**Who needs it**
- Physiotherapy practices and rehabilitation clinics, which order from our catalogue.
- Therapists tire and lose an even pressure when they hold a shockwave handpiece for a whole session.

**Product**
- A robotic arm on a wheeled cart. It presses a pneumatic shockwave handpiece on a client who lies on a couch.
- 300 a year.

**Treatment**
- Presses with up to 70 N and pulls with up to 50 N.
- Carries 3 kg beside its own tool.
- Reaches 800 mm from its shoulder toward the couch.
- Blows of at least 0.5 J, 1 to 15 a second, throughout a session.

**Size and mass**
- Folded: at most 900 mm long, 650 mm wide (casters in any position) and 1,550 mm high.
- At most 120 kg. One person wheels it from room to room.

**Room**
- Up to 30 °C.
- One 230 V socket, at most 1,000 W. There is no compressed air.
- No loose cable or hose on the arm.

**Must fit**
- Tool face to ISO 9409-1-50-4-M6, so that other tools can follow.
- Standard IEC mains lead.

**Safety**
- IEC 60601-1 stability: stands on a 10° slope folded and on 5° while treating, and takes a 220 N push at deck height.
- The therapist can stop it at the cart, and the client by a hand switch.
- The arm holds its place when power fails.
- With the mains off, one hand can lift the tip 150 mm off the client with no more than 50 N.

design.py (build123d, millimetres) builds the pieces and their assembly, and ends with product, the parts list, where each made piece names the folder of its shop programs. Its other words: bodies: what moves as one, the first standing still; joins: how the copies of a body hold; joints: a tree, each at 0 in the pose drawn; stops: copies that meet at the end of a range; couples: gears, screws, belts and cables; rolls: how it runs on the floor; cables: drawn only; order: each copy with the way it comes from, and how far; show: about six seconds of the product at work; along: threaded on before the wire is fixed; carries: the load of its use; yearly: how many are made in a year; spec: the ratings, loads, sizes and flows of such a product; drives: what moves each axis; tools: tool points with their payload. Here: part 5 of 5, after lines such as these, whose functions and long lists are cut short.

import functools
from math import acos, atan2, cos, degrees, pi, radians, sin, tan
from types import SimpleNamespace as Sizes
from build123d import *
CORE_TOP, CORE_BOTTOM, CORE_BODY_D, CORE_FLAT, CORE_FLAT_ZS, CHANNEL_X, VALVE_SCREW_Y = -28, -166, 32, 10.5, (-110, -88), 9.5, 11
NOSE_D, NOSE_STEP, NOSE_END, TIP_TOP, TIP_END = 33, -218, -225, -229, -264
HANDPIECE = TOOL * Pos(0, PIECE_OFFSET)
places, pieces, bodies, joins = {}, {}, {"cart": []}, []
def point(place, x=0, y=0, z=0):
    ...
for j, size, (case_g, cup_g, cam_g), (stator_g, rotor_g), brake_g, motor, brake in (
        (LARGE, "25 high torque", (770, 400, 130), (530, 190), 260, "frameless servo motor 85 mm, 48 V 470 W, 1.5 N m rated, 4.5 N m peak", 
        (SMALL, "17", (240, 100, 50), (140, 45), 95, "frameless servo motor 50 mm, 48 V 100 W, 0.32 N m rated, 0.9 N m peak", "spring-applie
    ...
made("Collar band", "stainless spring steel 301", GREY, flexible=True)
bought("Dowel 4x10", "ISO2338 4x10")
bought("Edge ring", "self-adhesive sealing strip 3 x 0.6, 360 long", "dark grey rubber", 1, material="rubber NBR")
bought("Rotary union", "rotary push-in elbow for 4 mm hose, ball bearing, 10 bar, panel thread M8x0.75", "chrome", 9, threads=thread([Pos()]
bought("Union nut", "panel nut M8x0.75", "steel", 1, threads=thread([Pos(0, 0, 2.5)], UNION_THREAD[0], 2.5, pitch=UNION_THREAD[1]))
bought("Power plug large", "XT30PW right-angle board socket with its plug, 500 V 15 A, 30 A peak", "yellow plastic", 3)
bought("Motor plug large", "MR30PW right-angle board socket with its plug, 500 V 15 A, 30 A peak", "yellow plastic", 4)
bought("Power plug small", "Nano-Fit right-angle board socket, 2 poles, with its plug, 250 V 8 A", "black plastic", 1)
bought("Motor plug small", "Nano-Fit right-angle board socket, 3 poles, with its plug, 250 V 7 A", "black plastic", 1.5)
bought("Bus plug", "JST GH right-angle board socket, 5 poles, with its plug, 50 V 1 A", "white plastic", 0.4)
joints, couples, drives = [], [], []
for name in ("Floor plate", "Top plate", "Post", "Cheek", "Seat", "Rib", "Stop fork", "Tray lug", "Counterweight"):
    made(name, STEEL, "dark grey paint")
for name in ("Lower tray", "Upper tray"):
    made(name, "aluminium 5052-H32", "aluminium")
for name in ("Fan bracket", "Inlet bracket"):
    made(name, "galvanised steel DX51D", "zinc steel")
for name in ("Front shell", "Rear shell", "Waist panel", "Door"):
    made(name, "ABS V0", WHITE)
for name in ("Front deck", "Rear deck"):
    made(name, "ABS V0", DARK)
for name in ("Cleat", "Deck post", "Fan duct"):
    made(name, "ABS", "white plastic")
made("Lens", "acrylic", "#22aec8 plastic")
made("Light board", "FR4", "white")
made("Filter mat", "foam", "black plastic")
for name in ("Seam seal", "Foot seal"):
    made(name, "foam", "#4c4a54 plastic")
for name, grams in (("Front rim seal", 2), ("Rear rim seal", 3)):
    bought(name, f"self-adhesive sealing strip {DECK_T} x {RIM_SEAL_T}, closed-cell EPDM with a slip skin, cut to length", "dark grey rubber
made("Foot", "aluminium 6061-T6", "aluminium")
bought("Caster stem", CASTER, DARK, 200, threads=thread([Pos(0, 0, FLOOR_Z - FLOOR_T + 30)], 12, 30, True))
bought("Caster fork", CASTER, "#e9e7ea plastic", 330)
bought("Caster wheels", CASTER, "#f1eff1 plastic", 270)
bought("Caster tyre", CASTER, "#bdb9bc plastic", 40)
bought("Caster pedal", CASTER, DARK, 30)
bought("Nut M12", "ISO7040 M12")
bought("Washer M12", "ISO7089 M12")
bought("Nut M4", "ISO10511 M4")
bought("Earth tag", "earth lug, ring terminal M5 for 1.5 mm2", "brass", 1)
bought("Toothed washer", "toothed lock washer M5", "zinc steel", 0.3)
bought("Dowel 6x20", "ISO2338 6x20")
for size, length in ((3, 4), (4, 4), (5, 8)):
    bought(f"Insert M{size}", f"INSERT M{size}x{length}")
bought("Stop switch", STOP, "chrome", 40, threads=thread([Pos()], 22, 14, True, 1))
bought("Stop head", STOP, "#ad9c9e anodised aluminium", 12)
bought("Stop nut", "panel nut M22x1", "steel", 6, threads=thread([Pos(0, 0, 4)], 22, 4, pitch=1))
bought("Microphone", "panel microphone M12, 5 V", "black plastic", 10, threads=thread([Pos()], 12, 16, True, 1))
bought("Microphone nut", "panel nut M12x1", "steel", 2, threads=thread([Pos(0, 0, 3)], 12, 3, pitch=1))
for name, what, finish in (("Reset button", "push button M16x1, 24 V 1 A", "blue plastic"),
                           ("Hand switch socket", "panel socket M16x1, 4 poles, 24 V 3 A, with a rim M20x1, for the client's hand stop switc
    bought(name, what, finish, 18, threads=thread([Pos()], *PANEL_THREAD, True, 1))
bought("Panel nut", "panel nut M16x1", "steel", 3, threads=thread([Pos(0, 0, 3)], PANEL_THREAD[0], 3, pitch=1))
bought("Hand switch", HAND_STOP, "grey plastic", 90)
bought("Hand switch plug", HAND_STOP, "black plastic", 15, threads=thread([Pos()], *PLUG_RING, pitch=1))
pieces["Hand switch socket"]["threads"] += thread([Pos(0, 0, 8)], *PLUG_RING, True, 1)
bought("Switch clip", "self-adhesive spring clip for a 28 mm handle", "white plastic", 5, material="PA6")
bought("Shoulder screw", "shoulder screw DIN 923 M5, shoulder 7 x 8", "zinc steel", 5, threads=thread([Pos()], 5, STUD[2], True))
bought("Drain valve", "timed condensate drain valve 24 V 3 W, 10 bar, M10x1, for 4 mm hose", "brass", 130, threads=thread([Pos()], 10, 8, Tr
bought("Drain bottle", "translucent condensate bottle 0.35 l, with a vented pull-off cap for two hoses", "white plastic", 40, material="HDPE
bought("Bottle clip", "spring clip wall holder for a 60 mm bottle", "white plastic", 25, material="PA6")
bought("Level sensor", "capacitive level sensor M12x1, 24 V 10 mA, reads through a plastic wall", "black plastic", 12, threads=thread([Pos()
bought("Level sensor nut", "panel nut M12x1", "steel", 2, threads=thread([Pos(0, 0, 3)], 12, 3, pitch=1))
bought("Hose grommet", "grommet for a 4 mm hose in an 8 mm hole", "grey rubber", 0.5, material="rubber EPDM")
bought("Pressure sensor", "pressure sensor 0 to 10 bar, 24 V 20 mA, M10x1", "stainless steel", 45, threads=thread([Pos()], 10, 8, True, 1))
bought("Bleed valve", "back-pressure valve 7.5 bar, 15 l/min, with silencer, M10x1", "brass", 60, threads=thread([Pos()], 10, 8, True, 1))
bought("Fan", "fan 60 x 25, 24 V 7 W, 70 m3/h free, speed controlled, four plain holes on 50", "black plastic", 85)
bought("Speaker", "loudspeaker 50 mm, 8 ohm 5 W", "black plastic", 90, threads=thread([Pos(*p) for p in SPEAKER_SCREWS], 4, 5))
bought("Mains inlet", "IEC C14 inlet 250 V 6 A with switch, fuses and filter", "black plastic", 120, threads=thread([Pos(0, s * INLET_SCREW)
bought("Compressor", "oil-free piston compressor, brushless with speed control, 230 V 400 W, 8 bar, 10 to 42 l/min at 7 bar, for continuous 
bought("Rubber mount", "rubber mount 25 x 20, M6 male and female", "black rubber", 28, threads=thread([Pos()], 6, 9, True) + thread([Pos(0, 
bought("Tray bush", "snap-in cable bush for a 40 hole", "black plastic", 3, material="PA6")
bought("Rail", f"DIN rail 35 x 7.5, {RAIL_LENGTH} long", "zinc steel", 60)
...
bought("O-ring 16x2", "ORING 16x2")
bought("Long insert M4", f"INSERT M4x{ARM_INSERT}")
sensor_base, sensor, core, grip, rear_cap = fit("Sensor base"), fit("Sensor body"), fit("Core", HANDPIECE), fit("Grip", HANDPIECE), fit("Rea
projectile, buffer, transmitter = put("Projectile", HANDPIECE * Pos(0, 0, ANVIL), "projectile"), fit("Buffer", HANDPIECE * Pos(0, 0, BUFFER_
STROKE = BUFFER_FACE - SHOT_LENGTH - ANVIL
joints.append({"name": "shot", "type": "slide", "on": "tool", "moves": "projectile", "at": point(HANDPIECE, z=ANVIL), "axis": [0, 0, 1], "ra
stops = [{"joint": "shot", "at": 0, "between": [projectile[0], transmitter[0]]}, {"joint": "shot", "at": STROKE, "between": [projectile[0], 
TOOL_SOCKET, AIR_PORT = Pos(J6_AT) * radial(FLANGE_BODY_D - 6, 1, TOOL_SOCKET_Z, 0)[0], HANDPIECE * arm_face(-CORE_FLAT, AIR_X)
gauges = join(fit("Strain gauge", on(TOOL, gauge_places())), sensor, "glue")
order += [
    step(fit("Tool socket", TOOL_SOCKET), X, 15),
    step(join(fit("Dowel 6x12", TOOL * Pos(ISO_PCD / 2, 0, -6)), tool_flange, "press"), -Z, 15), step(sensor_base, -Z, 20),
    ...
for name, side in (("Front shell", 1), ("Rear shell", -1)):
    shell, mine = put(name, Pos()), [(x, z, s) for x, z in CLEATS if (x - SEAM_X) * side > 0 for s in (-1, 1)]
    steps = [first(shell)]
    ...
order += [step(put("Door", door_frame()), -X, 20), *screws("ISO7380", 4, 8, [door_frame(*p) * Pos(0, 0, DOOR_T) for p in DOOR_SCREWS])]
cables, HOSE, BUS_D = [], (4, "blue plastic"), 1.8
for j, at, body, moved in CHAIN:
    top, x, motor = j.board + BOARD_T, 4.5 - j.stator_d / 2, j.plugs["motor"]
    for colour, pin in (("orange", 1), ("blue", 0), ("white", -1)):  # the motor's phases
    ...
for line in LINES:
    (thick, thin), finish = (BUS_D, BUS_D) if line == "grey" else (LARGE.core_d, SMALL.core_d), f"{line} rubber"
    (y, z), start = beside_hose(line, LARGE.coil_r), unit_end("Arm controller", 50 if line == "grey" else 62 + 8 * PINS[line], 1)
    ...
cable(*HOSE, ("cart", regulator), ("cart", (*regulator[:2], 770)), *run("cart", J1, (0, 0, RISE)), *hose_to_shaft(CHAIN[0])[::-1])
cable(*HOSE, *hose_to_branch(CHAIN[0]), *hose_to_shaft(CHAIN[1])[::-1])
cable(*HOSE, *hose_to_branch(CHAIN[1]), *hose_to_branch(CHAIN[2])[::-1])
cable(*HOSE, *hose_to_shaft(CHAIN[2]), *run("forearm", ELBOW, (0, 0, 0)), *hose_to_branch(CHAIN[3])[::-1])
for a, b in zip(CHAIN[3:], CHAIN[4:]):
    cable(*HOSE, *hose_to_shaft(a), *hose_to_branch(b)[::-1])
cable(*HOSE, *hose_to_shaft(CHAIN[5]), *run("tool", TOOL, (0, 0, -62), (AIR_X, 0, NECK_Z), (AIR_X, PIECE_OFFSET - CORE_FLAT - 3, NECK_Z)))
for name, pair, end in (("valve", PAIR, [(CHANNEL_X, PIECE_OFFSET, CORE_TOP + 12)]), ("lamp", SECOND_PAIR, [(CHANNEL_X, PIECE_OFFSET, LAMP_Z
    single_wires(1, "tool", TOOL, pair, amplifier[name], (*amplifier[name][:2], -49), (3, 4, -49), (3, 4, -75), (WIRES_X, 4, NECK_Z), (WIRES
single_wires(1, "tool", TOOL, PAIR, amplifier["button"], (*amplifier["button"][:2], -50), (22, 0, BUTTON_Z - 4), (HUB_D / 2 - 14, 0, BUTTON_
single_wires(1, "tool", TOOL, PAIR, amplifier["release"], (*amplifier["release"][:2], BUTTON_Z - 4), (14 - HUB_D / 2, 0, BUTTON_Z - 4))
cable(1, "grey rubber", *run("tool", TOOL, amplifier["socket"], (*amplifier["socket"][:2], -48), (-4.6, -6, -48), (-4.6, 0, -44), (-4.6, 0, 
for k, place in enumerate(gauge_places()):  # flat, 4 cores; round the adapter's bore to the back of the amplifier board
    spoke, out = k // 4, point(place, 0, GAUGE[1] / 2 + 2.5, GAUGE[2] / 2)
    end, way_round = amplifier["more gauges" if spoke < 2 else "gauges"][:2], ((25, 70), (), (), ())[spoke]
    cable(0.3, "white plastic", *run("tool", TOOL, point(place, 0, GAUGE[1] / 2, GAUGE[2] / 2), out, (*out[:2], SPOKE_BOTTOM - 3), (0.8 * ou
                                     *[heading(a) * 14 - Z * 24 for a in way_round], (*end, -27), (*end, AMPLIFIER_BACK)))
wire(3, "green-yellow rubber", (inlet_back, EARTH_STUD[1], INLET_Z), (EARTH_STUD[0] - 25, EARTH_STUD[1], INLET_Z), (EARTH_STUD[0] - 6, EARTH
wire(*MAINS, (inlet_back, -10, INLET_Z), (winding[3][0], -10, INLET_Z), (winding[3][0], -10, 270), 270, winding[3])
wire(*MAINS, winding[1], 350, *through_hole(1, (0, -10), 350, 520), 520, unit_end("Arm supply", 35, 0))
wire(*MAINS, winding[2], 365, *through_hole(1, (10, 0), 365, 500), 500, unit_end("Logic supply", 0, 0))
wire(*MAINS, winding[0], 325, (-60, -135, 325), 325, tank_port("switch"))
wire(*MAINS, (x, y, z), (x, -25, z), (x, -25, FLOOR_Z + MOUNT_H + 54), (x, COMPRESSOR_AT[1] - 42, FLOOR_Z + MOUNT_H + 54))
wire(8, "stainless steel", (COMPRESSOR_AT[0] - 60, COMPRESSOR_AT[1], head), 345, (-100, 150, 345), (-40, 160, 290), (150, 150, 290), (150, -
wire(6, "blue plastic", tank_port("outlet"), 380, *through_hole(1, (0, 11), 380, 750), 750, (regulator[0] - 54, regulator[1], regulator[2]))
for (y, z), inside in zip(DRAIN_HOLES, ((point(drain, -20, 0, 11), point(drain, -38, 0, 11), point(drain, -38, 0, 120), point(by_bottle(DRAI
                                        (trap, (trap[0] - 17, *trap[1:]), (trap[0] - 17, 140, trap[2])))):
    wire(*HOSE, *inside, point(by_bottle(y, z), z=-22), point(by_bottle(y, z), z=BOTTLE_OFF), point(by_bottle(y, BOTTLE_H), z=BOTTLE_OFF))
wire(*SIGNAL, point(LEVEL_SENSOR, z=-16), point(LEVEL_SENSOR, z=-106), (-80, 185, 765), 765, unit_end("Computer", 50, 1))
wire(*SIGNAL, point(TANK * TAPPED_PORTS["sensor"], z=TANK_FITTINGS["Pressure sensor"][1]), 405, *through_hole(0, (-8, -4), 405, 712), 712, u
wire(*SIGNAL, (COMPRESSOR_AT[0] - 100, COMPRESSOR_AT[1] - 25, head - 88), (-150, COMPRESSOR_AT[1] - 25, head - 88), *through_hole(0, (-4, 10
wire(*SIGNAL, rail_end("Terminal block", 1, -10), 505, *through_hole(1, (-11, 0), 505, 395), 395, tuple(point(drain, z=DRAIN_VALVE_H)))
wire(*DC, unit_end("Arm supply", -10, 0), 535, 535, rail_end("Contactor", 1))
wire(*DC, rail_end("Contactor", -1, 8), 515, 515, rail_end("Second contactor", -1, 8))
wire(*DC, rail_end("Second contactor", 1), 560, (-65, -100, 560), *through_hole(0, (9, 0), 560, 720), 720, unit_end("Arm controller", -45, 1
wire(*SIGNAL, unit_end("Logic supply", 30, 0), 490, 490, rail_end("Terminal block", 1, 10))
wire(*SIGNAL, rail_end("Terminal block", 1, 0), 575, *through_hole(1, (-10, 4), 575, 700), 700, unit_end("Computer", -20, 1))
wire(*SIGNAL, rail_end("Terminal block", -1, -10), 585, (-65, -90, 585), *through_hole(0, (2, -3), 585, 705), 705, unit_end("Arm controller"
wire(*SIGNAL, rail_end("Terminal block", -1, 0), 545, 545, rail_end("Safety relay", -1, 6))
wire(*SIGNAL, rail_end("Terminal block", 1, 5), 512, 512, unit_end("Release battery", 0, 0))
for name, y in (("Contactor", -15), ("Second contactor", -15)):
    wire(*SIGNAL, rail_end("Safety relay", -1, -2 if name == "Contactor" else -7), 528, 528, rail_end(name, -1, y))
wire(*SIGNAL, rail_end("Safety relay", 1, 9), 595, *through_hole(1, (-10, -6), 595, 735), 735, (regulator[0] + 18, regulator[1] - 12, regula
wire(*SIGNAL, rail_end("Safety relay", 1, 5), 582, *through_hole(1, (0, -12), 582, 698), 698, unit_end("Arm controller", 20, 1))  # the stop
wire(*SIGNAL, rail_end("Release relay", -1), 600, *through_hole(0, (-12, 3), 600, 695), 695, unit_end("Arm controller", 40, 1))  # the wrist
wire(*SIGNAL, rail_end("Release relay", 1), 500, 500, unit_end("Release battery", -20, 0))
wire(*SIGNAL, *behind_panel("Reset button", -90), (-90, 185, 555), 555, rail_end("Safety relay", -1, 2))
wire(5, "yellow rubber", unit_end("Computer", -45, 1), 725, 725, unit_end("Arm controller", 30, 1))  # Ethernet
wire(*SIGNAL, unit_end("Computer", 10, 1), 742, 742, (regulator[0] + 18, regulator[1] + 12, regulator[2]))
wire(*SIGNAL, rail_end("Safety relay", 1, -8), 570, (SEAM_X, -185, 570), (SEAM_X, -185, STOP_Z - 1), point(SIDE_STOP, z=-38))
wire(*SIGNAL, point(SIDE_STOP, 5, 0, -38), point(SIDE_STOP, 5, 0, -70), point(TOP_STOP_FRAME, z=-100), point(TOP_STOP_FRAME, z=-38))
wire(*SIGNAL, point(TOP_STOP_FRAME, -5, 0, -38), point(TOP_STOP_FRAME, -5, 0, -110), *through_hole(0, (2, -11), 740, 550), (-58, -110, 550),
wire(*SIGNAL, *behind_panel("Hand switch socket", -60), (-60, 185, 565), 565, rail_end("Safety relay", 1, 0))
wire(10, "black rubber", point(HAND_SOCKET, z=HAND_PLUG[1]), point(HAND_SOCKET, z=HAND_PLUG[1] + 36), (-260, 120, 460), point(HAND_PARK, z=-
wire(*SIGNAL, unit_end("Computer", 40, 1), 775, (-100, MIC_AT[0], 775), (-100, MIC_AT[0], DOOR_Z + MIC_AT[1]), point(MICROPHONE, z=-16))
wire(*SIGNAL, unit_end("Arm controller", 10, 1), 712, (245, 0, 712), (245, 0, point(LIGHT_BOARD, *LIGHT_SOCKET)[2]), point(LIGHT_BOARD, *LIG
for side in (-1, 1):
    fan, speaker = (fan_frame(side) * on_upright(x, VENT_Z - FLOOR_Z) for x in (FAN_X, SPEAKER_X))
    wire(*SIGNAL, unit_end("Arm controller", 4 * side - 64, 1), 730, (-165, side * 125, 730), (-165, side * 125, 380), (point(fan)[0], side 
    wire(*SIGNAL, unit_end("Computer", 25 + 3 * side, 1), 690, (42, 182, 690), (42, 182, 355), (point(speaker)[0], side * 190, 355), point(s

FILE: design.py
product = {
    "name": "Cart-mounted physiotherapy robot",
    "yearly": 300,
    "pieces": pieces,
    "bodies": bodies,
    "joins": joins,
    "joints": joints,
    "stops": stops,
    "couples": couples,
    "drives": drives,
    "tools": [{"on": "Tip-1", "at": point(HANDPIECE, z=TIP_END), "payload_kg": 3}],
    "rolls": {"along": [1, 0, 0], "wheels": rolling},
    "cables": cables,
    "order": order,
    "carries": [{"on": ["Tip-1"], "newtons": 70, "way": [0, 0, 1]}, {"on": ["Tip-1"], "newtons": 50}],  # over the couch it presses with 7 kg and pulls 5 kg
    # It is moved folded, and then tips at 14 degrees with its casters turned inward. It works with them locked fore and aft, their outer tyres 235 from the middle:
    # in the worst pose, with the payload, it tips at 11 degrees sideways and 12 toward the couch (9.8 with the 50 N pull). Left unlocked, the controller's fence at 700 mm keeps 8.4.
    # With the arm straight ahead it bears 156 N sideways at the elbow, 241 at the deck, 239 toward the couch and 215 down on the tool at full reach.
    # With the arm swung out to the 700 mm fence it bears only 170 sideways at the deck, under the 220 asked for.
    # The elbow bears less than the deck, so it carries the sign against pushing and leaning of IEC 60601-1.
    "spec": {"grams": 98000, "volts": 230, "watts": 1000,
             "flows": [{"of": "air", "bar": 6, "in": point(AIR_PORT, z=1), "out": point(HANDPIECE, -CHANNEL_X, 0, CORE_TOP + 2), "bore": 2}]},
    "show": [{"move": {"J2": 70, "J3": -40, "J4": -30}, "seconds": 1.3},
             {"move": {"J2": 82, "J3": -46, "J4": -36}, "seconds": 0.6},
             *[{"move": {"shot": at}, "seconds": 0.12} for at in (STROKE, 0, STROKE, 0)],
             {"move": {"J1": 25, "J2": 92, "J3": -65, "J4": -25, "J5": -12, "J6": 60}, "seconds": 0.9},
             *[{"move": {"shot": at}, "seconds": 0.12} for at in (STROKE, 0, STROKE, 0)],
             {"move": {"J1": -25, "J2": 86, "J3": -45, "J4": -39, "J5": 12, "J6": -60}, "seconds": 1.1},
             *[{"move": {"shot": at}, "seconds": 0.12} for at in (STROKE, 0)],
             {"move": {"J1": 0, "J2": 0, "J3": 0, "J4": 0, "J5": 0, "J6": 0}, "seconds": 1.3}],
}
